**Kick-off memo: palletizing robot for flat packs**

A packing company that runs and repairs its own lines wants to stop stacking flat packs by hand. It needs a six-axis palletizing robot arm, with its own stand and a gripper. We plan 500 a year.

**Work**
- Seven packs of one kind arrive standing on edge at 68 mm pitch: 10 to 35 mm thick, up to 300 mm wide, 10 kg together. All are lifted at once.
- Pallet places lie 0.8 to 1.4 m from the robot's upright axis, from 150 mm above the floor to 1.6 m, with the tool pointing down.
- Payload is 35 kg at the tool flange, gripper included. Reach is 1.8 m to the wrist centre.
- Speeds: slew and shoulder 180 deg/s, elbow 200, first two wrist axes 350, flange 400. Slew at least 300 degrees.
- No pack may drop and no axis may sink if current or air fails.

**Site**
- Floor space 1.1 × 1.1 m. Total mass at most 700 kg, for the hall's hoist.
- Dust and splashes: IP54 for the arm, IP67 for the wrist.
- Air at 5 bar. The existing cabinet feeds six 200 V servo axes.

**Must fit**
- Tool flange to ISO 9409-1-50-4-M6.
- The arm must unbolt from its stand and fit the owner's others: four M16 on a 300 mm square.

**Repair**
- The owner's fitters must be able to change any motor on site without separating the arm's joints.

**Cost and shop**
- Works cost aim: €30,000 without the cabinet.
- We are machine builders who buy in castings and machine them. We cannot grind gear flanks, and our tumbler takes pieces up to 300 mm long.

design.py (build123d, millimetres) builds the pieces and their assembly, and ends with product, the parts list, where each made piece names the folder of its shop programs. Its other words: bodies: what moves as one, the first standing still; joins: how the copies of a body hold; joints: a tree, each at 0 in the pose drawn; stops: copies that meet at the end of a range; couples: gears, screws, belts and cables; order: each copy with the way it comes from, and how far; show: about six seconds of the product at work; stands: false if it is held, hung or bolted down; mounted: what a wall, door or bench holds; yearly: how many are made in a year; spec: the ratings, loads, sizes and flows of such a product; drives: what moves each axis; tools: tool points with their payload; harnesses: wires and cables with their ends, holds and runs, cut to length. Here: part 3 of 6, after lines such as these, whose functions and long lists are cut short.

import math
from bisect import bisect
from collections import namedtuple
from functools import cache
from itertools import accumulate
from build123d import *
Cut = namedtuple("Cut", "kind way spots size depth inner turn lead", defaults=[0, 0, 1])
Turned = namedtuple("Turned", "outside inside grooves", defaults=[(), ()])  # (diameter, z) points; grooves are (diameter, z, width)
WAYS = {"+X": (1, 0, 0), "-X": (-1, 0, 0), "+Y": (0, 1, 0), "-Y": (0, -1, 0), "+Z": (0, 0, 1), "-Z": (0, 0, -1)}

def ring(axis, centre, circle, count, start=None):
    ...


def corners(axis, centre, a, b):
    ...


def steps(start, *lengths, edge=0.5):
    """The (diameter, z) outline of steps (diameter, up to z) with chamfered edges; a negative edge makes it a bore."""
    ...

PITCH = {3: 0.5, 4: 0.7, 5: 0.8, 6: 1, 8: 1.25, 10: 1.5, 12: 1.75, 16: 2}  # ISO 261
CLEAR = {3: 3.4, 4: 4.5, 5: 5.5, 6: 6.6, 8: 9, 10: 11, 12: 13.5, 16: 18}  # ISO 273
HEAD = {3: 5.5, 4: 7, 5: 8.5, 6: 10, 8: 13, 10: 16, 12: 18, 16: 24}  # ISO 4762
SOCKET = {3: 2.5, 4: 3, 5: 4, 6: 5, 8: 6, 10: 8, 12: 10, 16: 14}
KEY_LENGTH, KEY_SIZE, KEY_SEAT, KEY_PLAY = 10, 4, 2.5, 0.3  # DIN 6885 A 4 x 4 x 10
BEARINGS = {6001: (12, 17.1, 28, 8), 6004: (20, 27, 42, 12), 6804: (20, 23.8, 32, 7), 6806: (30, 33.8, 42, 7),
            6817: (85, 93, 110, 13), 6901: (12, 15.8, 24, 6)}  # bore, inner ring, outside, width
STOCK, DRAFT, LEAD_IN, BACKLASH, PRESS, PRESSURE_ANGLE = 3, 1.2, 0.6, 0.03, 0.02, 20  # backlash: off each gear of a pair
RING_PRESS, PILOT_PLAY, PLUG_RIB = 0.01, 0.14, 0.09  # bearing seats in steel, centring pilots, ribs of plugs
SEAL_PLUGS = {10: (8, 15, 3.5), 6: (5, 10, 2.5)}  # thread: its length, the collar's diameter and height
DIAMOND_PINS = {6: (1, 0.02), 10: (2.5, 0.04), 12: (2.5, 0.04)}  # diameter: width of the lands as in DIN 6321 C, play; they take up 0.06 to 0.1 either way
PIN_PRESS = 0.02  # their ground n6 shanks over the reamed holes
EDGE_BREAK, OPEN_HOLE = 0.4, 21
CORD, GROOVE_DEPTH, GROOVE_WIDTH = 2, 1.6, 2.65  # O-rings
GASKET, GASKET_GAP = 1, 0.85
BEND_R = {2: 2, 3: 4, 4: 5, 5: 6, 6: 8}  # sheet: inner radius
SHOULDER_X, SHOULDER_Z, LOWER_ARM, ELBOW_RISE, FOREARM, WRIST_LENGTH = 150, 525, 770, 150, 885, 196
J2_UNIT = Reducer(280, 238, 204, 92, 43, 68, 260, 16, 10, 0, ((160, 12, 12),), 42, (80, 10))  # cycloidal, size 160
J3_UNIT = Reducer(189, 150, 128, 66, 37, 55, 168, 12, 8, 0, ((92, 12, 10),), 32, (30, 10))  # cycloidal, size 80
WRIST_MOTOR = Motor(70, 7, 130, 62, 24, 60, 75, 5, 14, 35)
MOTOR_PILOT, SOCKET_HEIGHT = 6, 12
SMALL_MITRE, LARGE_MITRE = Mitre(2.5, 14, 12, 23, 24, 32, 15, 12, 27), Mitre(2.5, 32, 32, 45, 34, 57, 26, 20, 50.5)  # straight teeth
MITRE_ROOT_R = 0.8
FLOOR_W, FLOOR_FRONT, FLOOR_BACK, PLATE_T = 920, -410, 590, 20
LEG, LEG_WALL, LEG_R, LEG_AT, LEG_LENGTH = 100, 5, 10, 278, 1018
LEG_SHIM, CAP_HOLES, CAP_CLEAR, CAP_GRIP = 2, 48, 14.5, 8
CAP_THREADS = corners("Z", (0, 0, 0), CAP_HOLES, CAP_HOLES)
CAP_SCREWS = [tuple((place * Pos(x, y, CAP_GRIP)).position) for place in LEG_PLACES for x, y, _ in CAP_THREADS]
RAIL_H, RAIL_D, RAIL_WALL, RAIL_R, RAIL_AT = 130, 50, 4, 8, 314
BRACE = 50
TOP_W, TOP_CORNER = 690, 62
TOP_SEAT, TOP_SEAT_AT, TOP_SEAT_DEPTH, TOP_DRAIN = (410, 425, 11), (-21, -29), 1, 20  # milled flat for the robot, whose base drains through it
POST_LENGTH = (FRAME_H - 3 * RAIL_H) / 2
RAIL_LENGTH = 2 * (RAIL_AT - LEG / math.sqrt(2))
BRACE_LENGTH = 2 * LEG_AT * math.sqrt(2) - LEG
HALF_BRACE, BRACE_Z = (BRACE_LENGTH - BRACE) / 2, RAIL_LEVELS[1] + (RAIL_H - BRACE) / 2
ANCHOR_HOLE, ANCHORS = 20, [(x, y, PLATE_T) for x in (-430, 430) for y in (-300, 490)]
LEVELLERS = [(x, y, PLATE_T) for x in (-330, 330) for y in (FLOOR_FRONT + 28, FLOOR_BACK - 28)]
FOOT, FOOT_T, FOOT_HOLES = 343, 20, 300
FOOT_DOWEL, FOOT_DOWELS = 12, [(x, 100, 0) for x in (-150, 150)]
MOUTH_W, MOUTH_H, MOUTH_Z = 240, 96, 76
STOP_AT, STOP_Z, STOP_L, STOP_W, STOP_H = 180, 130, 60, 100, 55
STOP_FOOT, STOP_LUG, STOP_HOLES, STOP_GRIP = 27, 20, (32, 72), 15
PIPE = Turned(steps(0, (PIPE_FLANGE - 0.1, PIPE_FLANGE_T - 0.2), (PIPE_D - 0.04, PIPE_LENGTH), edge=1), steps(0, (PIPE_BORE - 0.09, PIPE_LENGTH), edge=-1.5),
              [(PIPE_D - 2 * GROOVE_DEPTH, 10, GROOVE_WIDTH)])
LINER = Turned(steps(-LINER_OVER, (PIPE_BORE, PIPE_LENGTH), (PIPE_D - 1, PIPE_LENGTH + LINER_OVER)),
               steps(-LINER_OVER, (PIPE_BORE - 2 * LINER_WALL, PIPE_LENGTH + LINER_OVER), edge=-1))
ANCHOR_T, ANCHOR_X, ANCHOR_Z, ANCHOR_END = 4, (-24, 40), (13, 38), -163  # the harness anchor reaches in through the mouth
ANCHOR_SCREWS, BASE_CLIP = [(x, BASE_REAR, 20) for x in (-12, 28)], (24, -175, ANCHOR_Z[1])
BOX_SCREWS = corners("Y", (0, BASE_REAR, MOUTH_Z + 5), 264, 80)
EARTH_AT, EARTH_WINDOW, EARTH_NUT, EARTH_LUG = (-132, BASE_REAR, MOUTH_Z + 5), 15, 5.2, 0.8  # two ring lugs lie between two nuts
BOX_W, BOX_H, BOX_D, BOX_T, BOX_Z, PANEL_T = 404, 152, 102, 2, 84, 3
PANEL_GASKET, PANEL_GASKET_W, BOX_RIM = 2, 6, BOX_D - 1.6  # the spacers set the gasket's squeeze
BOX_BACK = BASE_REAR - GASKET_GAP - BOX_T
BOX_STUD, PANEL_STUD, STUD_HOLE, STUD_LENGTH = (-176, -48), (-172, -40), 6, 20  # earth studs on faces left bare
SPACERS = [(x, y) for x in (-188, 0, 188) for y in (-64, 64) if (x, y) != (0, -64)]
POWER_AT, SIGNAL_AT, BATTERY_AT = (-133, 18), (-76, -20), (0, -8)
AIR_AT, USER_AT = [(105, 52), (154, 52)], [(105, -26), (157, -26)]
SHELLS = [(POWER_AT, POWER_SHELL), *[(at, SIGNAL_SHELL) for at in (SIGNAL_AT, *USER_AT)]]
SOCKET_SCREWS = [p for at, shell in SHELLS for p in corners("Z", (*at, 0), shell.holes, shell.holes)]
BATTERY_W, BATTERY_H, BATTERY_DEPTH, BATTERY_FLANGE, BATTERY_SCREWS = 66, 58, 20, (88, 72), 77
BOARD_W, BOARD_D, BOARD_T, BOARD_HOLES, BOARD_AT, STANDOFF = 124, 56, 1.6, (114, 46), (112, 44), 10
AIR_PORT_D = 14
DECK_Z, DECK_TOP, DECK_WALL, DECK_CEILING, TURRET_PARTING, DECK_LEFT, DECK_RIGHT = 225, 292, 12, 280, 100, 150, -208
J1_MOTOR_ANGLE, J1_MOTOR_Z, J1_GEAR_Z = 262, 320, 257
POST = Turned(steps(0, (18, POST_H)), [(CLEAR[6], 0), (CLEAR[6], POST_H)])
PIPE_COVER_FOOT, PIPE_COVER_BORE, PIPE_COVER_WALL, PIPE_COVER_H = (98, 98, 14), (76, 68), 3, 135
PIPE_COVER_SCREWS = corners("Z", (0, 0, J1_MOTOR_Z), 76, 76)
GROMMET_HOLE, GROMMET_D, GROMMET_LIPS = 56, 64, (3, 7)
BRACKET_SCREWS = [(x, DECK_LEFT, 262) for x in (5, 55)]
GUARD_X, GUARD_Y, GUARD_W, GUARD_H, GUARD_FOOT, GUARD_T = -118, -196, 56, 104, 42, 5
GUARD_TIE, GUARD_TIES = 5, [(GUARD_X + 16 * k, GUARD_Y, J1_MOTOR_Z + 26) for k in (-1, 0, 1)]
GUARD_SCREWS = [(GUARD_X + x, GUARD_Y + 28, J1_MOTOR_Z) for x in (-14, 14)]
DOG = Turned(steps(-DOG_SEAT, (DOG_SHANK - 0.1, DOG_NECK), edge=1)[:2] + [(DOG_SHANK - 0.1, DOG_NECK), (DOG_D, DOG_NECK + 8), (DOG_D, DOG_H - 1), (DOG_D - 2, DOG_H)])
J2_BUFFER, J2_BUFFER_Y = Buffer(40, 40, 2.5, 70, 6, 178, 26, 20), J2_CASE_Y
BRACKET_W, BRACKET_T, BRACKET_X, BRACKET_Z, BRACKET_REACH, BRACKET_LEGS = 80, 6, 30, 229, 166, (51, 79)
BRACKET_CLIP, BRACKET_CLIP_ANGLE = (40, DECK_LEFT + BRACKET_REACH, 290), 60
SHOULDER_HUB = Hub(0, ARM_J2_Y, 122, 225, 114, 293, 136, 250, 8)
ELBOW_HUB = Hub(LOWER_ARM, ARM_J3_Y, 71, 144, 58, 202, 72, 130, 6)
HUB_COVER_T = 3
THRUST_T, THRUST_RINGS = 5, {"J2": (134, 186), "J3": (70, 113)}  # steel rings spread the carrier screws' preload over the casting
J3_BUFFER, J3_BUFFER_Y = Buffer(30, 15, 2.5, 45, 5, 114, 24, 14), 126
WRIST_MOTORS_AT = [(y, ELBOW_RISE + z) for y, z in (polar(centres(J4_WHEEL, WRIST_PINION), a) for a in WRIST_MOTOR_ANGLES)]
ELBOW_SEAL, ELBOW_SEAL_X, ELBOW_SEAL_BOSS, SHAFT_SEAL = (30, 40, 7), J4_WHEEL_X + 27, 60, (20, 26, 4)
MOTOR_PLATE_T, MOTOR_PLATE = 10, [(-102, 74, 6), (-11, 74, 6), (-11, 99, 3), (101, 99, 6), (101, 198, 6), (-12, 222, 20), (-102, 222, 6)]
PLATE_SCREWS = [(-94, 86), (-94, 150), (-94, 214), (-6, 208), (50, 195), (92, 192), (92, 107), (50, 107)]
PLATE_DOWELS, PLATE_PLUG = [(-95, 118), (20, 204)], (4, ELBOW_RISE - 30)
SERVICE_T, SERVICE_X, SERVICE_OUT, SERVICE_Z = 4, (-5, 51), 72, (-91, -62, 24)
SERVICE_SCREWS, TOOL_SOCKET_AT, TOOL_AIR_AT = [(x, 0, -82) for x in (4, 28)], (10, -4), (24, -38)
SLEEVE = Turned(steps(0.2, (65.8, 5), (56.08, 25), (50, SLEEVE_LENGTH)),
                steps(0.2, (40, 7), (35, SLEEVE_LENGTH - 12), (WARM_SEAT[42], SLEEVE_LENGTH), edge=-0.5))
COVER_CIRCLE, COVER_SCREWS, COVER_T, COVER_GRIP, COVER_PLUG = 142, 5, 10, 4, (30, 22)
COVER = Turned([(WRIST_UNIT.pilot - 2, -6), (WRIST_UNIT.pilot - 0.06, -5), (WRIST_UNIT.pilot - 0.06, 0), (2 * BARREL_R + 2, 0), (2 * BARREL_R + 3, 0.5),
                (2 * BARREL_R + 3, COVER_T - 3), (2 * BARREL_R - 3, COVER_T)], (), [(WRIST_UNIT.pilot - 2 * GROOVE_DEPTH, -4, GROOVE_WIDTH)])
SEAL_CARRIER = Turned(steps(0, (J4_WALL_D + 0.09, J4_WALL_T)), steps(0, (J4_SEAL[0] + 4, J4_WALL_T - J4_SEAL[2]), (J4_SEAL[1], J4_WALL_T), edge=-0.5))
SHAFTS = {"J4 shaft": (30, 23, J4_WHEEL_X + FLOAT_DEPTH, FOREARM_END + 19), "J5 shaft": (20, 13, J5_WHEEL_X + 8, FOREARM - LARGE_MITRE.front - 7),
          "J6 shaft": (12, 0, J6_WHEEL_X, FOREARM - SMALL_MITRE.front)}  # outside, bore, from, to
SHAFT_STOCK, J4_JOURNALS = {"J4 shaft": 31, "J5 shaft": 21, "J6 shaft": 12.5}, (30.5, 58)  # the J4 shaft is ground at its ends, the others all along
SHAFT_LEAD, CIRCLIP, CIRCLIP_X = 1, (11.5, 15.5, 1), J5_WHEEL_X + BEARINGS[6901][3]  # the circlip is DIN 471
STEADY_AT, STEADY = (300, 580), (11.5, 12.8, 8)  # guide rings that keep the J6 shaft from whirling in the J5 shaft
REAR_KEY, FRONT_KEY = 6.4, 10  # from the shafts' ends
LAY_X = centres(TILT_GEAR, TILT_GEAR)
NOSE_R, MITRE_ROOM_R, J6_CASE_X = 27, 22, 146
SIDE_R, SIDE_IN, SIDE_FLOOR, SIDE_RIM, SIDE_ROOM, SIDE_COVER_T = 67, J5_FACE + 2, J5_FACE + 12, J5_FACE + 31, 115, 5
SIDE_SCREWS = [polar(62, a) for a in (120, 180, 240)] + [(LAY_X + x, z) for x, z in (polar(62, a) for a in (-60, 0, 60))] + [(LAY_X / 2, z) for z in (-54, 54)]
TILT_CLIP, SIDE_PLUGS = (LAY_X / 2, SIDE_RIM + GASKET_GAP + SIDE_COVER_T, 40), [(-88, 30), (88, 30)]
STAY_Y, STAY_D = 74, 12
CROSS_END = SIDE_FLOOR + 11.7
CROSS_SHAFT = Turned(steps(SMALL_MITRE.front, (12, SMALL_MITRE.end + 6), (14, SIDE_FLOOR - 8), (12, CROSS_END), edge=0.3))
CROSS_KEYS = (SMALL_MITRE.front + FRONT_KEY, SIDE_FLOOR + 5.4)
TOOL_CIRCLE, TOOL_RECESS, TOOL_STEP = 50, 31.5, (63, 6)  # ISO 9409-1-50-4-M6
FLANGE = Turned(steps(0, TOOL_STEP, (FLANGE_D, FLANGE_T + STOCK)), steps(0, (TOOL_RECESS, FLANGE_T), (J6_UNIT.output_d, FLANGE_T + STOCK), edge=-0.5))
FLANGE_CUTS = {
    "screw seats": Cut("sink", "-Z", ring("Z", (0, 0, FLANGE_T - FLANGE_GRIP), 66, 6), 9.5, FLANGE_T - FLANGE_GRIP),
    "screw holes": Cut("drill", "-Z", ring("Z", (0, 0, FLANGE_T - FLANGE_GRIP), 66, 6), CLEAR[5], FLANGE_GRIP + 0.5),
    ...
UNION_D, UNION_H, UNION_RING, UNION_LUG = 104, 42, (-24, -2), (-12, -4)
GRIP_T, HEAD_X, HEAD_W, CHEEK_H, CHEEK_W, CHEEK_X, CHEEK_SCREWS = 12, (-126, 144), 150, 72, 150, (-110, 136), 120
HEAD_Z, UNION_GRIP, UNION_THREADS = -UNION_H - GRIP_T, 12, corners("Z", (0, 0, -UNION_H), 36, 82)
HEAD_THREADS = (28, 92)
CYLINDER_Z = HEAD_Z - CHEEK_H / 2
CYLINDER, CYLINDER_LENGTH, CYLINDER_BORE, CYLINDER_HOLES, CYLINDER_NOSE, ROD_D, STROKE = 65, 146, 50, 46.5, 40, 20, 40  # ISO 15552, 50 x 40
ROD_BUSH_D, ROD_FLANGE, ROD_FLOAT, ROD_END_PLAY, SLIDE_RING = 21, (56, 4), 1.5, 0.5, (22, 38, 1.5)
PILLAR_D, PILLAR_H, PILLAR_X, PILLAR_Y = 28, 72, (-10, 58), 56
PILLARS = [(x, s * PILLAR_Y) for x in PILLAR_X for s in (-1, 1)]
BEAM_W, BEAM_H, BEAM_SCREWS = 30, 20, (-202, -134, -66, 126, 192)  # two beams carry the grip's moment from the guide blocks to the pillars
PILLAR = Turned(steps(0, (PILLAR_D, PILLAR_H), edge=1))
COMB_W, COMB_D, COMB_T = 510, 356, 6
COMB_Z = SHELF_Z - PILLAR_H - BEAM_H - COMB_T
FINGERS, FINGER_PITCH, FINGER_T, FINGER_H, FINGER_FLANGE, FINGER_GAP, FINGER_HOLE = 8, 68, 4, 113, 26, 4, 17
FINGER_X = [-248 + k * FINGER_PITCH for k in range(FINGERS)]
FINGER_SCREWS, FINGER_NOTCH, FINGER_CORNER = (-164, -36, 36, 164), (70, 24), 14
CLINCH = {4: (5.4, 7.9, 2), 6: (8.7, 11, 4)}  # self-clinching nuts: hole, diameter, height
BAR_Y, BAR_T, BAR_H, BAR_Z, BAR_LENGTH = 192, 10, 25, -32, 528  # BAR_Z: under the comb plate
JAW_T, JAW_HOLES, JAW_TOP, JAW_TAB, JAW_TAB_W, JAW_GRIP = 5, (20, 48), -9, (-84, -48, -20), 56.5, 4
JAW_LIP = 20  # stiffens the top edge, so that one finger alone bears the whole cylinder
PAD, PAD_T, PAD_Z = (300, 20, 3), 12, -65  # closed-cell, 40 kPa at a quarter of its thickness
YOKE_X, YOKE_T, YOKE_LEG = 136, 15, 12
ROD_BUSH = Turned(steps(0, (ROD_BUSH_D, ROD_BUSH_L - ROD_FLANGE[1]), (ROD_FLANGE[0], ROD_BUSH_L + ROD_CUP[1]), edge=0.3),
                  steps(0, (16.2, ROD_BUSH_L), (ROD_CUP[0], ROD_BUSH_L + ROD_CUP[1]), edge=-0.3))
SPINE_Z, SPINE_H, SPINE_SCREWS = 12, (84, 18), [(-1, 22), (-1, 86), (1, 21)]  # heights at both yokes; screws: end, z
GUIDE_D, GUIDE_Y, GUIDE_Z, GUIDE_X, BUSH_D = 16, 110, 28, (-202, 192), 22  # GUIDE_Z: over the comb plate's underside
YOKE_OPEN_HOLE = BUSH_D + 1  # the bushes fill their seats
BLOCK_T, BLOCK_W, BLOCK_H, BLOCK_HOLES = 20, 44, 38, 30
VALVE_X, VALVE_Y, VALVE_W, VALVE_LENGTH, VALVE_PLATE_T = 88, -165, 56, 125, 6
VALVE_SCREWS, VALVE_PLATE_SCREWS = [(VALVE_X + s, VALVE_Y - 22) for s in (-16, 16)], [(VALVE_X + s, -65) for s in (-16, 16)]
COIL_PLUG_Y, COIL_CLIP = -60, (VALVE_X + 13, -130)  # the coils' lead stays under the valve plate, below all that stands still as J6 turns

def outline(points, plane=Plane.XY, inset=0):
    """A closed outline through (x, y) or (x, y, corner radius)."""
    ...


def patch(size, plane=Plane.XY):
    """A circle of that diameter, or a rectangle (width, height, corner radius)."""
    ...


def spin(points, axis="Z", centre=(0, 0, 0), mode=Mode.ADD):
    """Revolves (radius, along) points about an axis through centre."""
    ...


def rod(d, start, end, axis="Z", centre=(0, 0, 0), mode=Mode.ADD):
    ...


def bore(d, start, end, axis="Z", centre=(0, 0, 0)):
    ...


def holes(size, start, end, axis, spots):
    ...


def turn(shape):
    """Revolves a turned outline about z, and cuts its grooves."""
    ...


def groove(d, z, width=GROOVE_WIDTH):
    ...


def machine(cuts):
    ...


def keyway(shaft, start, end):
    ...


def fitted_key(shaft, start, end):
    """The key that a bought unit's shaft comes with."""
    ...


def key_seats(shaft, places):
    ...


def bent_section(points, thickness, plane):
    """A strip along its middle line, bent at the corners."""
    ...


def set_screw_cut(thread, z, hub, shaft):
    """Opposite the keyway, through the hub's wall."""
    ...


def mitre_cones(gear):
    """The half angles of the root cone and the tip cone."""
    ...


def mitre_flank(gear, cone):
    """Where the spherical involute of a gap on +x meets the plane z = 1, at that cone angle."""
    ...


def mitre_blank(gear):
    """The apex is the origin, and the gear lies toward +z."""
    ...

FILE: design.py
def mitre_gear(gear):
    root, tip = mitre_cones(gear)
    flank = [mitre_flank(gear, root + (tip + 0.02 - root) * k / 7) for k in range(8)]
    sections = []
    for z in (gear.front - 1, gear.back):
        with BuildSketch(Plane.XY.offset(z)) as across:
            with BuildLine():
                left, right = ([(p.X * z, side * p.Y * z) for p in flank] for side in (1, -1))
                Spline(*left)
                Line(left[-1], right[-1])
                Spline(*right)
                ThreePointArc(right[0], (z * math.tan(root), 0), left[0])
            make_face()
            fillet(across.vertices().sort_by(Axis.X)[:2], MITRE_ROOT_R)
        sections.append(across.sketch)
    with BuildPart() as gap:
        loft(sections, ruled=True)
    with BuildPart() as mitre:
        turn(mitre_blank(gear))
        keyway(gear.bore, gear.front, gear.end)
        machine(set_screw_cut(4, gear.screw_at, gear.hub, gear.bore))
        with PolarLocations(0, gear.teeth, 180 / gear.teeth):
            add(gap.part, mode=Mode.SUBTRACT, clean=False)
    return mitre.part


def make_small_mitre():
    return mitre_gear(SMALL_MITRE)


def make_large_mitre():
    return mitre_gear(LARGE_MITRE)


def shaft_keys(name):
    """The J4 shaft's front key stands back from its seal."""
    _, _, start, end = SHAFTS[name]
    return start + REAR_KEY, end - FRONT_KEY - SHAFT_SEAL[2] * (name == "J4 shaft")


def shaft_cuts(name):
    return key_seats(SHAFTS[name][0], shaft_keys(name))


def shaft_shape(name):
    """With a lead-in at each end."""
    d, inside, start, end = SHAFTS[name]
    rear, front = start + J4_JOURNALS[0], end - J4_JOURNALS[1]
    middle = [(d, rear), (SHAFT_STOCK[name], rear), (SHAFT_STOCK[name], front), (d, front)] if name == "J4 shaft" else []
    outside = steps(start, (d, end), edge=SHAFT_LEAD)
    outside[2:2] = middle
    if inside:
        return Turned(outside, [(inside, start), (inside, end)])
    return Turned(outside, (), [(CIRCLIP[0], CIRCLIP_X, CIRCLIP[2] + 0.1), *[(STEADY[0], z, STEADY[2]) for z in STEADY_AT]])


SHAFT_SEAL_SEAT = Cut("drill", "+Z", [(0, 0, SHAFTS["J4 shaft"][3])], *SHAFT_SEAL[1:])


def make_j4_shaft():
    return turned(shaft_shape("J4 shaft"), shaft_cuts("J4 shaft"), {"seal seat": SHAFT_SEAL_SEAT})


def make_j5_shaft():
    return turned(shaft_shape("J5 shaft"), shaft_cuts("J5 shaft"))


def make_j6_shaft():
    return turned(shaft_shape("J6 shaft"), shaft_cuts("J6 shaft"))


def turned(shape, *cuts):
    with BuildPart() as piece:
        turn(shape)
        for features in cuts:
            machine(features)
    return piece.part


CROSS_SHAFT_THREAD = {"end thread": Cut("tap", "+Z", [(0, 0, CROSS_END)], 5, 12)}
COVER_CUTS = {
    "screw seats": Cut("sink", "+Z", ring("Z", (0, 0, COVER_GRIP), COVER_CIRCLE, COVER_SCREWS, 0), 10, COVER_T - COVER_GRIP),
    "plug seat": Cut("sink", "+Z", [(*COVER_PLUG, COVER_T - 2)], 24, 2),
    "screw holes": Cut("drill", "+Z", ring("Z", (0, 0, COVER_GRIP), COVER_CIRCLE, COVER_SCREWS, 0), CLEAR[5], COVER_GRIP + 0.5),
    "grease port": Cut("tap", "+Z", [(*COVER_PLUG, COVER_T - 2)], 10, COVER_T + 7, COVER_T + 7),
    "vent port": Cut("tap", "+Z", [(0, 0, COVER_T)], 6, COVER_T + 8, COVER_T + 8),
}
PILLAR_CUTS = {"top thread": Cut("tap", "+Z", [(0, 0, PILLAR_H)], 8, 18), "bottom thread": Cut("tap", "-Z", [(0, 0, 0)], 8, 18)}
STAY = Turned(steps(0, (STAY_D, WRIST_LENGTH - UNION_LUG[1] - J6_CASE_X)), [(CLEAR[6], 0), (CLEAR[6], WRIST_LENGTH - UNION_LUG[1] - J6_CASE_X)])


def make_cross_shaft():
    return turned(CROSS_SHAFT, key_seats(12, CROSS_KEYS), CROSS_SHAFT_THREAD)


def make_cable_pipe():
    return turned(PIPE)


def make_pipe_liner():
    return turned(LINER)


def make_seal_carrier():
    return turned(SEAL_CARRIER)


def make_bearing_sleeve():
    return turned(SLEEVE)


def make_wrist_cover():
    return turned(COVER, COVER_CUTS)


def make_tool_flange():
    return turned(FLANGE, FLANGE_CUTS)


def make_pillar():
    return turned(PILLAR, PILLAR_CUTS)


def make_rod_bush():
    return turned(ROD_BUSH)


def make_stop_dog():
    return turned(DOG)


def make_clamp_post():
    return turned(POST)


def make_union_stay():
    return turned(STAY)


# ---------------------------------------------------------------- plates: an outline with its cut holes, a thickness, and what is machined
Plate = namedtuple("Plate", "shape thickness openings cuts", defaults=[(), {}])


def through(thread, spots, thickness):
    return Cut("tap", "+Z", [(x, y, thickness) for x, y, *_ in spots], thread, thickness + 2.2 * PITCH[thread], thickness + 2.2 * PITCH[thread])


def yoke_shape(top):
    """y across the comb, and up from the comb plate's underside; it bridges the beams."""
    near, far, low, high = PILLAR_Y - BEAM_W / 2 - 3, PILLAR_Y + BEAM_W / 2 + 3, COMB_T + 5, COMB_T + BEAM_H + 3
    half = [(near, low), (near, high, 4), (far, high, 4), (far, low),
            (BAR_Y - YOKE_LEG, low, 2), (BAR_Y - YOKE_LEG, BAR_Z - BAR_H / 2), (BAR_Y, BAR_Z - BAR_H / 2), *top]
    return half + [(-p[0], *p[1:]) for p in half[::-1]]


ROD_Z = CYLINDER_Z - COMB_Z
YOKE_CUTS = {"bush seats": Cut("ream", "+Z", [(s * GUIDE_Y, GUIDE_Z, YOKE_T) for s in (-1, 1)], BUSH_D, YOKE_T + 1),
             "left thread": Cut("tap", "+X", [(BAR_Y, BAR_Z, YOKE_T / 2)], 6, YOKE_LEG + 2, YOKE_LEG + 2),
             "right thread": Cut("tap", "-X", [(-BAR_Y, BAR_Z, YOKE_T / 2)], 6, YOKE_LEG + 2, YOKE_LEG + 2)}
SPINE_END = YOKE_X - YOKE_T / 2
SPINE_HOLES = {side: {"spine holes": Cut("drill", "+Z", [(0, z, YOKE_T) for end, z in SPINE_SCREWS if end == side], CLEAR[6], YOKE_T + 0.5)} for side in (-1, 1)}
CHEEK_CUTS = {f"{edge} threads": Cut("tap", way, [(x, side * CHEEK_H / 2, GRIP_T / 2) for x in (-CHEEK_SCREWS / 2, CHEEK_SCREWS / 2)], 6, 16)
              for edge, way, side in (("top", "+Y", 1), ("bottom", "-Y", -1))}
CHEEK_SPOTS = [(x, s * CHEEK_SCREWS / 2) for x in CHEEK_X for s in (-1, 1)]
BLOCK_SPOTS = [(x, s * GUIDE_Y + k * BLOCK_HOLES / 2) for x in GUIDE_X for s in (-1, 1) for k in (-1, 1)]
BEAM_SPOTS = [(x, s * PILLAR_Y) for x in BEAM_SCREWS for s in (-1, 1)]
FINGER_SPOTS = [(x + FINGER_HOLE, y) for x in FINGER_X for y in FINGER_SCREWS]
JAW_X = [x - FINGER_GAP - PAD_T - JAW_T for x in FINGER_X[1:]]
TOP_HALF = TOP_W / 2
PLATES = {
    "Floor plate": Plate([(-FLOOR_W / 2, FLOOR_FRONT, 15), (FLOOR_W / 2, FLOOR_FRONT, 15), (FLOOR_W / 2, FLOOR_BACK, 15), (-FLOOR_W / 2, FLOOR_BACK, 15)], PLATE_T,
                         [(ANCHOR_HOLE, ANCHORS)], {"levelling threads": through(16, LEVELLERS, PLATE_T)}),
    "Top plate": Plate([(i * (TOP_HALF - a), j * (TOP_HALF - TOP_CORNER + a)) for i, j in ((1, 1), (-1, 1), (-1, -1), (1, -1)) for a in (0, TOP_CORNER)[::i * j]], PLATE_T,
                       [(TOP_DRAIN, [(0, 0)])], {
        "robot seat": Cut("pocket", "+Z", [(*TOP_SEAT_AT, PLATE_T - TOP_SEAT_DEPTH)], TOP_SEAT, TOP_SEAT_DEPTH),
        "robot dowels": Cut("ream", "+Z", [(x, y, PLATE_T - TOP_SEAT_DEPTH) for x, y, _ in FOOT_DOWELS], FOOT_DOWEL, FOOT_DOWEL),
        "robot threads": through(16, corners("Z", (0, 0, 0), FOOT_HOLES, FOOT_HOLES), PLATE_T - TOP_SEAT_DEPTH),
        "leg screw seats": Cut("sink", "+Z", CAP_SCREWS, 22, PLATE_T - CAP_GRIP),
        "leg screw holes": Cut("drill", "+Z", CAP_SCREWS, CAP_CLEAR, CAP_GRIP + 0.5)}),
    "Leg cap": Plate((LEG, LEG, LEG_R), PLATE_T, [], {"threads": through(12, CAP_THREADS, PLATE_T)}),
    "Leg shim": Plate((LEG, LEG, LEG_R), LEG_SHIM, [(CAP_CLEAR, CAP_THREADS)]),  # cut from thinner sheet too, and stacked to suit
    "Connector panel": Plate((BOX_W, BOX_H, 3), PANEL_T,
                             [(CLEAR[5], SPACERS), *[(shell.d + 0.4, [at]) for at, shell in SHELLS], (AIR_PORT_D + 0.2, AIR_AT), (STUD_HOLE, [PANEL_STUD]),
                              ((BATTERY_W + 0.6, BATTERY_H + 0.6, 1), [BATTERY_AT]), (CLEAR[3], SOCKET_SCREWS[:8])],
                             {"socket threads": through(3, SOCKET_SCREWS[8:], PANEL_T),
                              "battery threads": through(3, [(BATTERY_AT[0] + s * BATTERY_SCREWS / 2, BATTERY_AT[1]) for s in (-1, 1)], PANEL_T)}),
    "Box gasket": Plate((288, 128, 8), GASKET, [((MOUTH_W, MOUTH_H, 16), [(0, 0)]), (CLEAR[6], [(x, z - MOUTH_Z) for x, _, z in BOX_SCREWS + ANCHOR_SCREWS]),
                                                (EARTH_WINDOW, [(EARTH_AT[0], EARTH_AT[2] - MOUTH_Z)])]),

    "Panel gasket": Plate((BOX_W, BOX_H, 3), PANEL_GASKET, [((BOX_W - 2 * PANEL_GASKET_W, BOX_H - 2 * PANEL_GASKET_W, 2), [(0, 0)])]),
    **{f"{joint} thrust ring": Plate(THRUST_RINGS[joint][1], THRUST_T, [(THRUST_RINGS[joint][0], [(0, 0)]), (CLEAR[thread], ring("Z", (0, 0, 0), circle, count))])
       for joint, (circle, count, thread) in (("J2", J2_UNIT.output_rings[0]), ("J3", J3_UNIT.output_rings[0]))},
    "Shoulder cover": Plate(2 * SHOULDER_HUB.rim_r - 2, HUB_COVER_T, [(CLEAR[5], ring("Z", (0, 0, 0), SHOULDER_HUB.screws, SHOULDER_HUB.count))]),
    "Elbow hub cover": Plate(2 * ELBOW_HUB.rim_r, HUB_COVER_T, [(CLEAR[5], ring("Z", (0, 0, 0), ELBOW_HUB.screws, ELBOW_HUB.count))]),
    "Motor plate": Plate(MOTOR_PLATE, MOTOR_PLATE_T, [], {
        "motor seats": Cut("seat", "-Z", [(y, z, MOTOR_PLATE_T + 0.5) for y, z in WRIST_MOTORS_AT], WRIST_MOTOR.pilot, MOTOR_PLATE_T + 0.5),
        "screw holes": Cut("drill", "-Z", [(y, z, 0) for y, z in PLATE_SCREWS], CLEAR[6], MOTOR_PLATE_T + 0.5),
        "motor threads": Cut("tap", "-Z", [p for y, z in WRIST_MOTORS_AT for p in ring("Z", (y, z, 0), WRIST_MOTOR.circle, 4)], 5, MOTOR_PLATE_T + 1.6, MOTOR_PLATE_T + 1.6),
        "grease port": through(10, [PLATE_PLUG], MOTOR_PLATE_T),
        "dowel holes": Cut("ream", "-Z", [(y, z, 0) for y, z in PLATE_DOWELS], 6, MOTOR_PLATE_T + 0.2)}),
    "Tilt cover": Plate((LAY_X + 2 * SIDE_R, 2 * SIDE_R, SIDE_R), SIDE_COVER_T, [], {
        "screw holes": Cut("drill", "+Z", [(x - LAY_X / 2, -z, SIDE_COVER_T) for x, z in SIDE_SCREWS], CLEAR[4], SIDE_COVER_T + 0.5),
        "clamp hole": Cut("drill", "+Z", [(0, -TILT_CLIP[2], SIDE_COVER_T)], CLEAR[6], SIDE_COVER_T + 0.5),
        "grease ports": through(6, SIDE_PLUGS, SIDE_COVER_T)}),
    "Tilt gasket": Plate((LAY_X + 2 * SIDE_R, 2 * SIDE_R, SIDE_R), GASKET,
                         [(SIDE_ROOM, [(s * LAY_X / 2, 0) for s in (-1, 1)]), ((40, 60, 1), [(0, 0)]),
                          (CLEAR[4], [(x - LAY_X / 2, -z) for x, z in SIDE_SCREWS]), (CLEAR[6], [(0, -TILT_CLIP[2])])]),
    "Stop block": Plate((STOP_L, STOP_W, 3), STOP_H, [], {
        "steps": Cut("pocket", "+Z", [(0, s * (STOP_LUG + STOP_L) / 2, STOP_FOOT) for s in (-1, 1)], (STOP_L + 26, STOP_L, 11), STOP_H - STOP_FOOT),
        "screw seats": Cut("sink", "+Z", corners("Z", (0, 0, STOP_GRIP), *STOP_HOLES), 20, STOP_FOOT - STOP_GRIP),
        "screw holes": Cut("drill", "+Z", corners("Z", (0, 0, STOP_GRIP), *STOP_HOLES), CLEAR[12], STOP_GRIP + 0.5)}),
    "Head plate": Plate([(x, s * HEAD_W / 2, 6) for x, s in zip((*HEAD_X, *HEAD_X[::-1]), (-1, -1, 1, 1))], GRIP_T, [], {
        "screw holes": Cut("drill", "-Z", [(x, y, 0) for x, y, *_ in UNION_THREADS + CHEEK_SPOTS], CLEAR[6], GRIP_T + 0.5),
        "dowel hole": Cut("ream", "-Z", [(TOOL_CIRCLE / 2, 0, 0)], 6, GRIP_T + 0.5),
        "edge threads": Cut("tap", "-Y", [(x, -HEAD_W / 2, GRIP_T / 2) for x in HEAD_THREADS], 6, 10),
        "valve plate threads": through(6, VALVE_PLATE_SCREWS, GRIP_T)}),
    "Shelf plate": Plate([(x, s * CHEEK_W / 2, 4) for x, s in ((CHEEK_X[0] - 8, -1), (CHEEK_X[1] + 8, -1), (CHEEK_X[1] + 8, 1), (CHEEK_X[0] - 8, 1))], GRIP_T, [], {
        "cheek holes": Cut("drill", "+Z", [(x, y, GRIP_T) for x, y in CHEEK_SPOTS], CLEAR[6], GRIP_T + 0.5),
        "pillar holes": Cut("drill", "+Z", [(x, y, GRIP_T) for x, y in PILLARS], CLEAR[8], GRIP_T + 0.5)}),
    "Cylinder cheek": Plate((CHEEK_W, CHEEK_H, 1), GRIP_T, [], {
        "cylinder seat": Cut("seat", "+Z", [(0, 0, -0.5)], CYLINDER_NOSE, GRIP_T + 0.5),
        "cylinder holes": Cut("drill", "+Z", corners("Z", (0, 0, GRIP_T), CYLINDER_HOLES, CYLINDER_HOLES), CLEAR[8], GRIP_T + 0.5), **CHEEK_CUTS}),
    "End cheek": Plate((CHEEK_W, CHEEK_H, 1), GRIP_T, [], CHEEK_CUTS),
    "Comb plate": Plate((COMB_W, COMB_D, 4), COMB_T, [(CLEAR[8], PILLARS), (CLEAR[6], BLOCK_SPOTS + BEAM_SPOTS), (CLEAR[4], FINGER_SPOTS),
                                                     ((30, 76, 8), [(x + 44, y) for x in FINGER_X[1:6] for y in (-118, 118)])]),  # windows
    "Drive yoke": Plate(yoke_shape([(BAR_Y, 46, 10), (44, ROD_Z + 24, 16)]), YOKE_T,
                        [(ROD_BUSH_D + 2 * ROD_FLOAT, [(0, ROD_Z)]), ((62, 58, 16), [(y, 76) for y in (-50, 50)])], YOKE_CUTS | SPINE_HOLES[-1]),
    "Idle yoke": Plate(yoke_shape([(BAR_Y, 24, 6), (140, 48, 10)]), YOKE_T, [], YOKE_CUTS | SPINE_HOLES[1]),
    "Spine": Plate([(-SPINE_END, SPINE_Z), (SPINE_END, SPINE_Z), (SPINE_END, SPINE_Z + SPINE_H[1]), (-SPINE_END, SPINE_Z + SPINE_H[0])], GRIP_T, [], {
        f"{name} threads": Cut("tap", way, [(side * SPINE_END, z, GRIP_T / 2) for end, z in SPINE_SCREWS if end == side], 6, 17)
        for name, way, side in (("drive end", "-X", -1), ("idle end", "+X", 1))}),
    "Jaw bar": Plate((BAR_LENGTH, BAR_H, 1), BAR_T, [], {
        "yoke holes": Cut("drill", "+Z", [(s * YOKE_X, 0, BAR_T) for s in (-1, 1)], CLEAR[6], BAR_T + 0.5),
        "jaw screw seats": Cut("sink", "+Z", [(x + hole, 0, JAW_GRIP) for x in JAW_X for hole in JAW_HOLES], 11, BAR_T - JAW_GRIP),
        "jaw holes": Cut("drill", "+Z", [(x + hole, 0, JAW_GRIP) for x in JAW_X for hole in JAW_HOLES], CLEAR[6], JAW_GRIP + 0.5)}),
    "Jaw pad": Plate(PAD, PAD_T),
    "Guide block": Plate((BLOCK_W, BLOCK_H, 1), BLOCK_T, [], {
        "rod seat": Cut("ream", "+Z", [(0, GUIDE_Z - COMB_T - BLOCK_H / 2, BLOCK_T)], GUIDE_D, BLOCK_T + 0.5),
        "set screw": Cut("tap", "+Y", [(0, BLOCK_H / 2, BLOCK_T / 2)], 6, 11, 13),
        "foot threads": Cut("tap", "-Y", [(s * BLOCK_HOLES / 2, -BLOCK_H / 2, BLOCK_T / 2) for s in (-1, 1)], 6, 12)}),
    "Valve plate": Plate([(VALVE_X + a, y, 5) for a, y in ((-26, VALVE_Y - 34), (26, VALVE_Y - 34), (26, -55), (-26, -55))], VALVE_PLATE_T,
                         [(CLEAR[6], VALVE_SCREWS + VALVE_PLATE_SCREWS)], {"clamp thread": through(6, [COIL_CLIP], VALVE_PLATE_T)}),
    "Encoder board": Plate((BOARD_W, BOARD_D, 2), BOARD_T, [(3.2, corners("Z", (0, 0, 0), *BOARD_HOLES))]),
}


def blank(shape, openings=(), plane=Plane.XY):
    """A flat outline with its openings."""
    with BuildSketch(plane) as flat:
        add(outline(shape) if isinstance(shape, list) else patch(shape))
        for size, spots in openings:
            opening = patch(size)
            with Locations(*[p[:2] for p in spots]):
                add(opening, mode=Mode.SUBTRACT)
    return flat.sketch


def rims(piece, way, least):
    """A plate's outline, and its openings over least across, on the side that looks that way."""
    face = piece.faces().sort_by(Axis((0, 0, 0), WAYS[way]))[-1]
    return [face.outer_wire(), *[wire for wire in face.inner_wires() if wire.length > math.pi * least]]


def plate(name, edge=0, least=OPEN_HOLE):
    shape, thickness, openings, cuts = PLATES[name]
    with BuildPart() as piece:
        extrude(blank(shape, openings), thickness, dir=(0, 0, 1))
        machine(cuts)
        if edge:
            chamfer([e for way in ("+Z", "-Z") for wire in rims(piece.part, way, least) for e in wire.edges()], edge)
    return piece.part


def make_floor_plate():
    return plate("Floor plate", EDGE_BREAK)


def make_top_plate():
    return plate("Top plate", EDGE_BREAK)


def make_leg_cap():
    return plate("Leg cap")


def make_leg_shim():
    return plate("Leg shim")


def make_connector_panel():
    return plate("Connector panel", EDGE_BREAK)


def make_box_gasket():
    return plate("Box gasket")


def make_panel_gasket():
    return plate("Panel gasket")


def make_j2_thrust_ring():
    return plate("J2 thrust ring")


def make_j3_thrust_ring():
    return plate("J3 thrust ring")


def make_shoulder_cover():
    return plate("Shoulder cover")


def make_elbow_hub_cover():
    return plate("Elbow hub cover")


def make_motor_plate():
    return plate("Motor plate")


def make_tilt_cover():
    return plate("Tilt cover")


def make_tilt_gasket():
    return plate("Tilt gasket")


def make_stop_block():
    return plate("Stop block")


def make_head_plate():
    return plate("Head plate")


def make_shelf_plate():
    return plate("Shelf plate")


def make_cylinder_cheek():
    return plate("Cylinder cheek")


def make_end_cheek():
    return plate("End cheek")


def make_comb_plate():
    return plate("Comb plate", EDGE_BREAK)


def make_drive_yoke():
    return plate("Drive yoke", EDGE_BREAK, YOKE_OPEN_HOLE)


def make_idle_yoke():
    return plate("Idle yoke", EDGE_BREAK, YOKE_OPEN_HOLE)


def make_spine():
    return plate("Spine")


def make_jaw_bar():
    return plate("Jaw bar", EDGE_BREAK, HEAD[6])


def make_jaw_pad():
    return plate("Jaw pad")


def make_guide_block():
    return plate("Guide block")


def make_valve_plate():
    return plate("Valve plate")


def make_encoder_board():
    return plate("Encoder board")


# ---------------------------------------------------------------- bent sheet
BOX_OPENINGS = [((MOUTH_W, MOUTH_H, 16), [(0, MOUTH_Z - BOX_Z)]), (CLEAR[6], [(x, z - BOX_Z) for x, _, z in BOX_SCREWS + ANCHOR_SCREWS]), (CLEAR[5], SPACERS),
                (EARTH_WINDOW, [(EARTH_AT[0], EARTH_AT[2] - BOX_Z)]), (STUD_HOLE, [BOX_STUD])]
STANDOFFS = corners("Y", (BOARD_AT[0], -BOX_H / 2, BOARD_AT[1]), *BOARD_HOLES)
STANDOFF_D, CORNER_GAP = 4.2, 0.3  # the corners and their reliefs are welded shut before coating; the beads are not drawn


def make_connector_box():
    t, bend = BOX_T, 2 * BOX_T
    with BuildPart() as box:
        for span, length, plane in ((BOX_W, BOX_H, Plane.XZ), (BOX_H, BOX_W, Plane.YZ)):
            half = (span - t) / 2
            extrude(bent_section([(-half, BOX_RIM), (-half, t / 2), (half, t / 2), (half, BOX_RIM)], t, plane), length / 2 - bend - t, both=True)
            with BuildSketch(plane):
                with Locations((-half, BOX_RIM), (half, BOX_RIM)):
                    Rectangle(t, BOX_RIM - bend - t, align=(Align.CENTER, Align.MAX))
            extrude(amount=length / 2 - t - CORNER_GAP, both=True)
        for size, spots in BOX_OPENINGS:
            holes(size, 0, t, "Z", spots)
        holes(STANDOFF_D, 0, t, "Y", STANDOFFS)
    return box.part


def make_harness_anchor():
    """Comes clamped to the harness, and is screwed on through the open connector box."""
    t, (foot, top) = ANCHOR_T, ANCHOR_Z
    with BuildPart() as anchor:
        extrude(bent_section([(BOX_BACK - t / 2, foot), (BOX_BACK - t / 2, top - t / 2), (ANCHOR_END, top - t / 2)], t, Plane.YZ.offset(ANCHOR_X[0])),
                ANCHOR_X[1] - ANCHOR_X[0], dir=(1, 0, 0))
        holes(CLEAR[6], -3 * t, 0, "Y", ANCHOR_SCREWS)
        bore(6, -t, 0, "Z", BASE_CLIP)
    return anchor.part


def make_cable_bracket():
    """Carries the harness from the turret out past the lower arm."""
    t, near, far = BRACKET_T, DECK_LEFT, DECK_LEFT + BRACKET_REACH
    with BuildPart() as bracket:
        extrude(bent_section([(near + t / 2, BRACKET_Z + BRACKET_LEGS[0]), (near + t / 2, BRACKET_Z + t / 2), (far - t / 2, BRACKET_Z + t / 2),
                              (far - t / 2, BRACKET_Z + BRACKET_LEGS[1])], t, Plane.YZ.offset(BRACKET_X)), BRACKET_W / 2, both=True)
        holes(CLEAR[8], 0, t, "Y", BRACKET_SCREWS)
        bore(6, -t, 0, "Y", BRACKET_CLIP)
    return bracket.part


def make_cable_guard():
    """Shields the J1 motor's leads."""
    t = GUARD_T
    with BuildPart() as guard:
        extrude(bent_section([(GUARD_Y + GUARD_FOOT, J1_MOTOR_Z + t / 2), (GUARD_Y + t / 2, J1_MOTOR_Z + t / 2), (GUARD_Y + t / 2, J1_MOTOR_Z + GUARD_H)], t,
                             Plane.YZ.offset(GUARD_X)), GUARD_W / 2, both=True)
        holes(CLEAR[6], 0, t, "Z", GUARD_SCREWS)
        holes(GUARD_TIE, 0, t, "Y", GUARD_TIES)
    return guard.part


def make_service_plate():
    """Holds the tool's socket and air port on the side of the elbow."""
    t, (foot, web, top) = SERVICE_T, SERVICE_Z
    with BuildPart() as service:
        extrude(bent_section([(-t / 2, foot), (-t / 2, web), (t / 2 - SERVICE_OUT, web), (t / 2 - SERVICE_OUT, top)], t, Plane.YZ.offset(SERVICE_X[0])),
                SERVICE_X[1] - SERVICE_X[0], dir=(1, 0, 0))
        holes(CLEAR[6], -t, 0, "Y", SERVICE_SCREWS)
        holes(AIR_PORT_D + 0.2, 0, t, "Y", [(x, -SERVICE_OUT, z) for x, z in (TOOL_SOCKET_AT, TOOL_AIR_AT)])
    return service.part


def blade_shape(top):
    """A finger seen along the comb: y across, z up."""
    half = [(FINGER_NOTCH[0] / 2 - 14, FINGER_NOTCH[1] - FINGER_H, 8), (FINGER_NOTCH[0] / 2, -FINGER_H, 5), (COMB_D / 2, -FINGER_H, FINGER_CORNER), *top]
    return half + [(-p[0], *p[1:]) for p in half[::-1]]


def make_fixed_finger():
    t = FINGER_T
    with BuildPart() as finger:
        extrude(bent_section([(FINGER_FLANGE, -t / 2), (t / 2, -t / 2), (t / 2, -FINGER_H)], t, Plane.XZ), COMB_D, both=True)
        extrude(outline(blade_shape([(COMB_D / 2, t)]), Plane.YZ), 2 * FINGER_FLANGE, both=True, mode=Mode.INTERSECT)
        holes(CLINCH[4][0], -t, 0, "Z", [(FINGER_HOLE, y, 0) for y in FINGER_SCREWS])
    return finger.part


def jaw_shape(tab, top):
    """A moving finger, with the points of its tab."""
    return blade_shape([(COMB_D / 2, JAW_TAB[0], 2), *tab, (COMB_D / 2, JAW_TAB[1], 2), (COMB_D / 2, top)])


def make_moving_finger():
    t, half, bend = JAW_T, BAR_Y - JAW_T / 2, JAW_T + BEND_R[JAW_T]
    with BuildPart() as finger:
        extrude(bent_section([(JAW_TAB_W, -half), (t / 2, -half), (t / 2, half), (JAW_TAB_W, half)], t, Plane.XY), 2 * FINGER_H, both=True)
        extrude(outline(jaw_shape([(BAR_Y + t, z) for z in JAW_TAB[:2]], JAW_TOP - bend), Plane.YZ), 2 * JAW_TAB_W, both=True, mode=Mode.INTERSECT)
        for side in (-1, 1):
            extrude(outline([(bend, JAW_TAB[1]), (JAW_TAB_W, JAW_TAB[1]), (JAW_TAB_W, JAW_TAB[2]), (bend, JAW_TAB[2])], Plane.XZ.offset(side * half)), t / 2, both=True)
        extrude(bent_section([(JAW_LIP, JAW_TOP - t / 2), (t / 2, JAW_TOP - t / 2), (t / 2, BAR_Z)], t, Plane.XZ), COMB_D / 2, both=True)
        holes(CLINCH[6][0], -BAR_Y, BAR_Y, "Y", [(x, 0, BAR_Z) for x in JAW_HOLES])
    return finger.part


# ---------------------------------------------------------------- sawn sections
def box_section(width, height, wall, radius, length, mitred=False):
    """Along x about its middle; mitred ends make it longer toward -y."""
    with BuildPart() as tube:
        with BuildSketch(Plane.YZ):
            RectangleRounded(width, height, radius)
            RectangleRounded(width - 2 * wall, height - 2 * wall, radius - wall, mode=Mode.SUBTRACT)
        extrude(amount=length / 2 + width * mitred, both=True)
        if mitred:
            for end in (-1, 1):
                split(bisect_by=Plane((end * length / 2, 0, 0), z_dir=(end, 1, 0)), keep=Keep.BOTTOM)
    return tube.part


def make_leg():
    return box_section(LEG, LEG, LEG_WALL, LEG_R, LEG_LENGTH)


def make_rail():
    return box_section(RAIL_D, RAIL_H, RAIL_WALL, RAIL_R, RAIL_LENGTH, mitred=True)


def make_post():
    return box_section(RAIL_D, RAIL_H, RAIL_WALL, RAIL_R, POST_LENGTH)


def make_brace():
    return box_section(BRACE, BRACE, RAIL_WALL, RAIL_R, BRACE_LENGTH)


def make_half_brace():
    return box_section(BRACE, BRACE, RAIL_WALL, RAIL_R, HALF_BRACE)


def buffer_cuts(buffer):
    """The screw's head passes the upper wall; the holes also start the first fold."""
    return {"head hole": Cut("drill", "+Z", [(0, 0, buffer.height)], HEAD[buffer.screw] + 0.5, buffer.wall + 1),
            "screw hole": Cut("drill", "-Z", [(0, 0, 0)], CLEAR[buffer.screw], buffer.wall + 1)}


def buffer_tube(buffer):
    """Lies on z = 0 with its screw at the origin, and is struck from +x."""
    with BuildPart() as tube:
        with BuildSketch(Plane.YZ.offset(-buffer.ledge / 2)):
            with Locations((0, buffer.height / 2)):
                Rectangle(buffer.width, buffer.height)
                Rectangle(buffer.width - 2 * buffer.wall, buffer.height - 2 * buffer.wall, mode=Mode.SUBTRACT)
        extrude(amount=buffer.length)
        machine(buffer_cuts(buffer))
    return tube.part


def make_j2_buffer():
    return buffer_tube(J2_BUFFER)


def make_j3_buffer():
    return buffer_tube(J3_BUFFER)


GUIDE_LENGTH = GUIDE_X[1] - GUIDE_X[0] + BLOCK_T


def make_guide_rod():
    with BuildPart() as guide:
        rod(GUIDE_D, 0, GUIDE_LENGTH)
    return guide.part


BEAM_CUTS = {"pillar holes": Cut("drill", "-Z", [(x, 0, 0) for x in PILLAR_X], CLEAR[8], BEAM_H + 0.5),
             "threads": Cut("tap", "-Z", [(x, 0, 0) for x in BEAM_SCREWS], 6, BEAM_H + 2.2, BEAM_H + 2.2)}


def make_comb_beam():
    with BuildPart() as beam:
        with Locations((sum(GUIDE_X) / 2, 0, BEAM_H / 2)):
            Box(GUIDE_LENGTH, BEAM_W, BEAM_H)
        machine(BEAM_CUTS)
    return beam.part


# ---------------------------------------------------------------- moulding
def make_pipe_cover():
    (foot, top), wall = (d / 2 for d in PIPE_COVER_BORE), PIPE_COVER_WALL
    with BuildPart() as cover:
        extrude(patch(PIPE_COVER_FOOT), wall, taper=DRAFT)
        bore(2 * (foot + wall + 3), 0, wall)
        spin([(foot + wall + 4, 0), (foot, 0, 4), (top, PIPE_COVER_H - wall, 1), (GROMMET_HOLE / 2, PIPE_COVER_H - wall), (GROMMET_HOLE / 2, PIPE_COVER_H),
              (top + wall, PIPE_COVER_H, 4), (foot + wall, wall, 2), (foot + wall + 4, wall)])
        holes(CLEAR[5], 0, wall, "Z", [(x, y, 0) for x, y, _ in PIPE_COVER_SCREWS])
    return cover.part


# ---------------------------------------------------------------- bought parts
def hexagon(across, start, end, mode=Mode.ADD):
    with BuildSketch(Plane.XY.offset(start)) as sketch:
        RegularPolygon(across / 2, 6, major_radius=False)
    extrude(sketch.sketch, end - start, mode=mode)


@cache
def cap_screw(d, length):
    """ISO 4762."""
    with BuildPart() as screw:
        spin([(0, -length), (d / 2 - 0.4, -length), (d / 2, 0.4 - length), (d / 2, 0), (HEAD[d] / 2, 0), (HEAD[d] / 2, 0.9 * d), (HEAD[d] / 2 - 0.1 * d, d), (0, d)])
        hexagon(SOCKET[d], 0.45 * d, d, Mode.SUBTRACT)
    return screw.part


@cache
def button_screw(d, length):
    """ISO 7380."""
    with BuildPart() as screw:
        spin([(0, -length), (d / 2, -length), (d / 2, 0), (0.95 * d, 0), (0.86 * d, 0.22 * d), (0.4 * d, 0.55 * d), (0, 0.55 * d)])
        hexagon(0.6 * d, 0.2 * d, d, Mode.SUBTRACT)
    return screw.part


@cache
def set_screw(d, length):
    """ISO 4026."""
    with BuildPart() as screw:
        spin([(0, -length), (d / 2 - 0.6, -length), (d / 2, 0.6 - length), (d / 2, 0), (0, 0)])
        hexagon(d / 2, -0.39 * length, 0, Mode.SUBTRACT)
    return screw.part


@cache
def seal_plug(d):
    """A screw plug whose collar seats on a captive sealing ring."""
    length, collar, height = SEAL_PLUGS[d]
    with BuildPart() as plug:
        turn(Turned(steps(-length, (d, 0), (collar, height), edge=0.4)))
        hexagon(d / 2, -1, height, Mode.SUBTRACT)
    return plug.part


@cache
def clinch_nut(thread):
    hole, d, height = CLINCH[thread]
    with BuildPart() as piece:
        rod(d, 0, height)
        rod(hole, -0.9, 0)
        bore(thread, -1, height)
    return piece.part


@cache
def hex_bolt(d, length):
    """ISO 4017."""
    with BuildPart() as bolt:
        rod(d, -length, 0)
        hexagon(1.5 * d, 0, 0.625 * d)
    return bolt.part


@cache
def nut(d, height, across=None):
    with BuildPart() as piece:
        hexagon(across or 1.5 * d, 0, height)
        bore(d, 0, height)
    return piece.part


@cache
def sleeve(inside, outside, length):
    """A washer, bush, bearing ring, pin or cell."""
    with BuildPart() as piece:
        rod(outside, 0, length)
        if inside:
            bore(inside, 0, length)
    return piece.part


def dowel(d):
    return sleeve(0, d, 2 * d)


def diamond_pin(d, length):
    """The lower half is a round shank; the head is relieved along x, and bears on two lands."""
    land, play = DIAMOND_PINS[d]
    with BuildPart() as pin:
        turn(Turned(steps(0, (d + PIN_PRESS, length / 2), (d - play, length))))
        with BuildSketch(Plane.XY.offset(length / 2)):
            Circle(d)
            Polygon((d / 3, 0), (land / 2, d / 2), (-land / 2, d / 2), (-d / 3, 0), (-land / 2, -d / 2), (land / 2, -d / 2), mode=Mode.SUBTRACT)
        extrude(amount=length / 2, mode=Mode.SUBTRACT)
    return pin.part


def circlip():
    """DIN 471."""
    with BuildPart() as clip:
        add(sleeve(*CIRCLIP))
        Box(CIRCLIP[1], 2, 4 * CIRCLIP[2], align=(Align.MIN, Align.CENTER, Align.CENTER), mode=Mode.SUBTRACT)
    return clip.part


def inner_ring(number):
    d, race, _, width = BEARINGS[number]
    return sleeve(d, race, width)


def outer_ring(number):
    _, race, d, width = BEARINGS[number]
    return sleeve(race + 0.1, d, width)


@cache
def o_ring(seat):
    """For a groove in a pilot of that diameter."""
    with BuildPart() as seal:
        Torus(seat / 2 - GROOVE_DEPTH + CORD / 2, CORD / 2)
    return seal.part


def lip_seal(shaft, seat, width):
    """DIN 3760 A; the grease lies toward -z."""
    wall = min(2, (seat - shaft) / 7)
    with BuildPart() as seal:
        spin([(shaft / 2 - 0.2, 1.5), (shaft / 2 + wall, 0.5), (shaft / 2 + 1.25 * wall, width - wall), (seat / 2 - wall, width - wall), (seat / 2 - wall, 0),
              (seat / 2 + 0.1, 0), (seat / 2 + 0.1, width), (shaft / 2 + wall / 2, width)])
    return seal.part


@cache
def shaft_key():
    with BuildPart() as key:
        rod((KEY_SIZE, KEY_LENGTH, KEY_SIZE / 2), -KEY_SEAT, KEY_SIZE - KEY_SEAT, "X")
    return key.part


def race(unit, play):
    """The parting between a reducer's case and its output, along the main bearings."""
    r, a, b = unit.pilot / 2 - 12 + play, unit.flange_from, unit.length
    start = a if unit.sunk else 12
    return [(r, start - 1 + play), (r, (start + b) / 2 - 5 - play), (r + 5, (start + b) / 2), (r, (start + b) / 2 + 5 + play), (r, b)]


@cache
def reducer_case(unit):
    """The output face is z = 0, and the input side lies toward +z."""
    spots = ring("Z", (0, 0, 0), unit.circle, unit.count)
    with BuildPart() as case:
        turn(Turned(steps(unit.flange_from, (unit.d, unit.flange_to), (unit.pilot - 0.04, unit.length), edge=0.6)))
        if not unit.sunk:
            rod(unit.circle - HEAD[unit.screw] - 4, 12, unit.flange_from)
        groove(unit.pilot - 2 * GROOVE_DEPTH, unit.flange_to + 1.2)
        spin([(0, 0), *race(unit, 0.1), (0, unit.length)], mode=Mode.SUBTRACT)
        bore(unit.pilot - 23.8, 0, unit.length)
        holes(CLEAR[unit.screw], 0, unit.length, "Z", spots)
        if unit.sunk:
            holes(HEAD[unit.screw] + 0.6, 0, unit.flange_from + unit.sunk, "Z", spots)
    return case.part


def output_threads(unit):
    """Spot, thread and depth; a ring outside the main bearing goes through the output's rim."""
    bearing_r, rim = race(unit, 0)[0]
    return [(spot, thread, rim if circle / 2 > bearing_r else 2 * thread) for circle, count, thread in unit.output_rings for spot in ring("Z", (0, 0, 0), circle, count)]


@cache
def reducer_output(unit, hollow=0, captive=True):
    edge, r = race(unit, 0), (unit.output_d - PILOT_PLAY) / 2
    with BuildPart() as output:
        spin([(0, 0), (r - 0.6, 0), (r, 0.6), (r, edge[0][1]), *edge, (0, unit.length)])
        bore(unit.input_d + 0.1, 0.4 * unit.length - 0.1, unit.length)
        if captive:
            bore(unit.input_d + 6.2, 0.6 * unit.length - 0.05, 0.6 * unit.length + 5.05)
        if hollow:
            bore(hollow, 0, unit.length)
        for spot, thread, depth in output_threads(unit):
            bore(thread, 0, depth, "Z", spot)
        bore(unit.dowel[1], 0, unit.dowel[1] + 1, "Z", (unit.dowel[0], 0, 0))
    return output.part


def reducer_input(unit, shaft, end, hollow=0, key=None, captive=True):
    """The input shaft: it ends in a keyed stub, or without key in a keyed bore.
    The large hollow reducer's is not captive: it is a centre gear, which comes beside it and goes in with its bearing on."""
    with BuildPart() as drive:
        rod(unit.input_d, 0.4 * unit.length, unit.length if key else end)
        if captive:
            rod(unit.input_d + 6, 0.6 * unit.length, 0.6 * unit.length + 5)
        if key:
            rod(shaft + 6, unit.length, key[0] - 2)
            rod(shaft, unit.length, end)
            fitted_key(shaft, *key)
        else:
            bore(shaft, 0.45 * unit.length, end)
            keyway(shaft, 0.45 * unit.length, end)
            spin([(0, end - 1.5), (shaft / 2, end - 1.5), (shaft / 2 + 1, end), (unit.input_d / 2 - 1, end), (unit.input_d / 2, end - 2), (unit.input_d, end + 1), (0, end + 1)],
                 mode=Mode.SUBTRACT)
        if hollow:
            bore(hollow, 0, end)
    return drive.part


def motor_sockets(motor):
    """The mouths of the power socket and the encoder socket; both look along +x."""
    return (motor.square / 2 + SOCKET_HEIGHT, 0, (15 if motor == WRIST_MOTOR else 24) - motor.length), (motor.cap_d / 2 + SOCKET_HEIGHT / 2, 0, -motor.length - motor.cap / 2)


def octagon(width, corner):
    return [(i * (width / 2 - a), j * (width / 2 - corner + a), 2) for i, j in ((1, 1), (-1, 1), (-1, -1), (1, -1)) for a in (0, corner)[::i * j]]


@cache
def motor_stator(motor):
    """The flange is z = 0, and the shaft points along +z."""
    corner = motor.square - (motor.circle - HEAD[motor.screw] - 3) / math.sqrt(2)
    with BuildPart() as stator:
        rod((motor.square, motor.square, motor.square / 12), -motor.flange, 0)
        extrude(outline(octagon(motor.square, corner)), motor.length, dir=(0, 0, -1))
        turn(Turned(steps(-1, (motor.pilot - 0.04, MOTOR_PILOT)), (), [(motor.pilot - 2 * GROOVE_DEPTH, 1.2, GROOVE_WIDTH)]))
        x, _, z = motor_sockets(motor)[0]
        rod((motor.square / 4 + 4, motor.square / 4, 3), motor.square / 4, x, "X", (0, 0, z))
        bore(motor.shaft + 0.1, -motor.length, MOTOR_PILOT)
        bore(0.5 * motor.square + 1, -0.62 * motor.length - 0.05, -2 * motor.flange + 0.05)
        bore(0.75 * motor.square, -motor.length, -0.76 * motor.length)
        holes(CLEAR[motor.screw], -motor.flange, 0, "Z", ring("Z", (0, 0, 0), motor.circle, 4))
    return stator.part


@cache
def motor_rotor(motor):
    with BuildPart() as rotor:
        turn(Turned(steps(-motor.length - 6, (motor.shaft, -0.62 * motor.length), (0.5 * motor.square, -2 * motor.flange), (motor.shaft, motor.shaft_length))))
        fitted_key(motor.shaft, 0.45 * motor.shaft_length, motor.shaft_length - 2)
    return rotor.part


@cache
def motor_brake(motor):
    with BuildPart() as brake:
        rod(0.75 * motor.square, -motor.length, -0.76 * motor.length)
        bore(motor.shaft + 0.2, -motor.length, 0)
    return brake.part
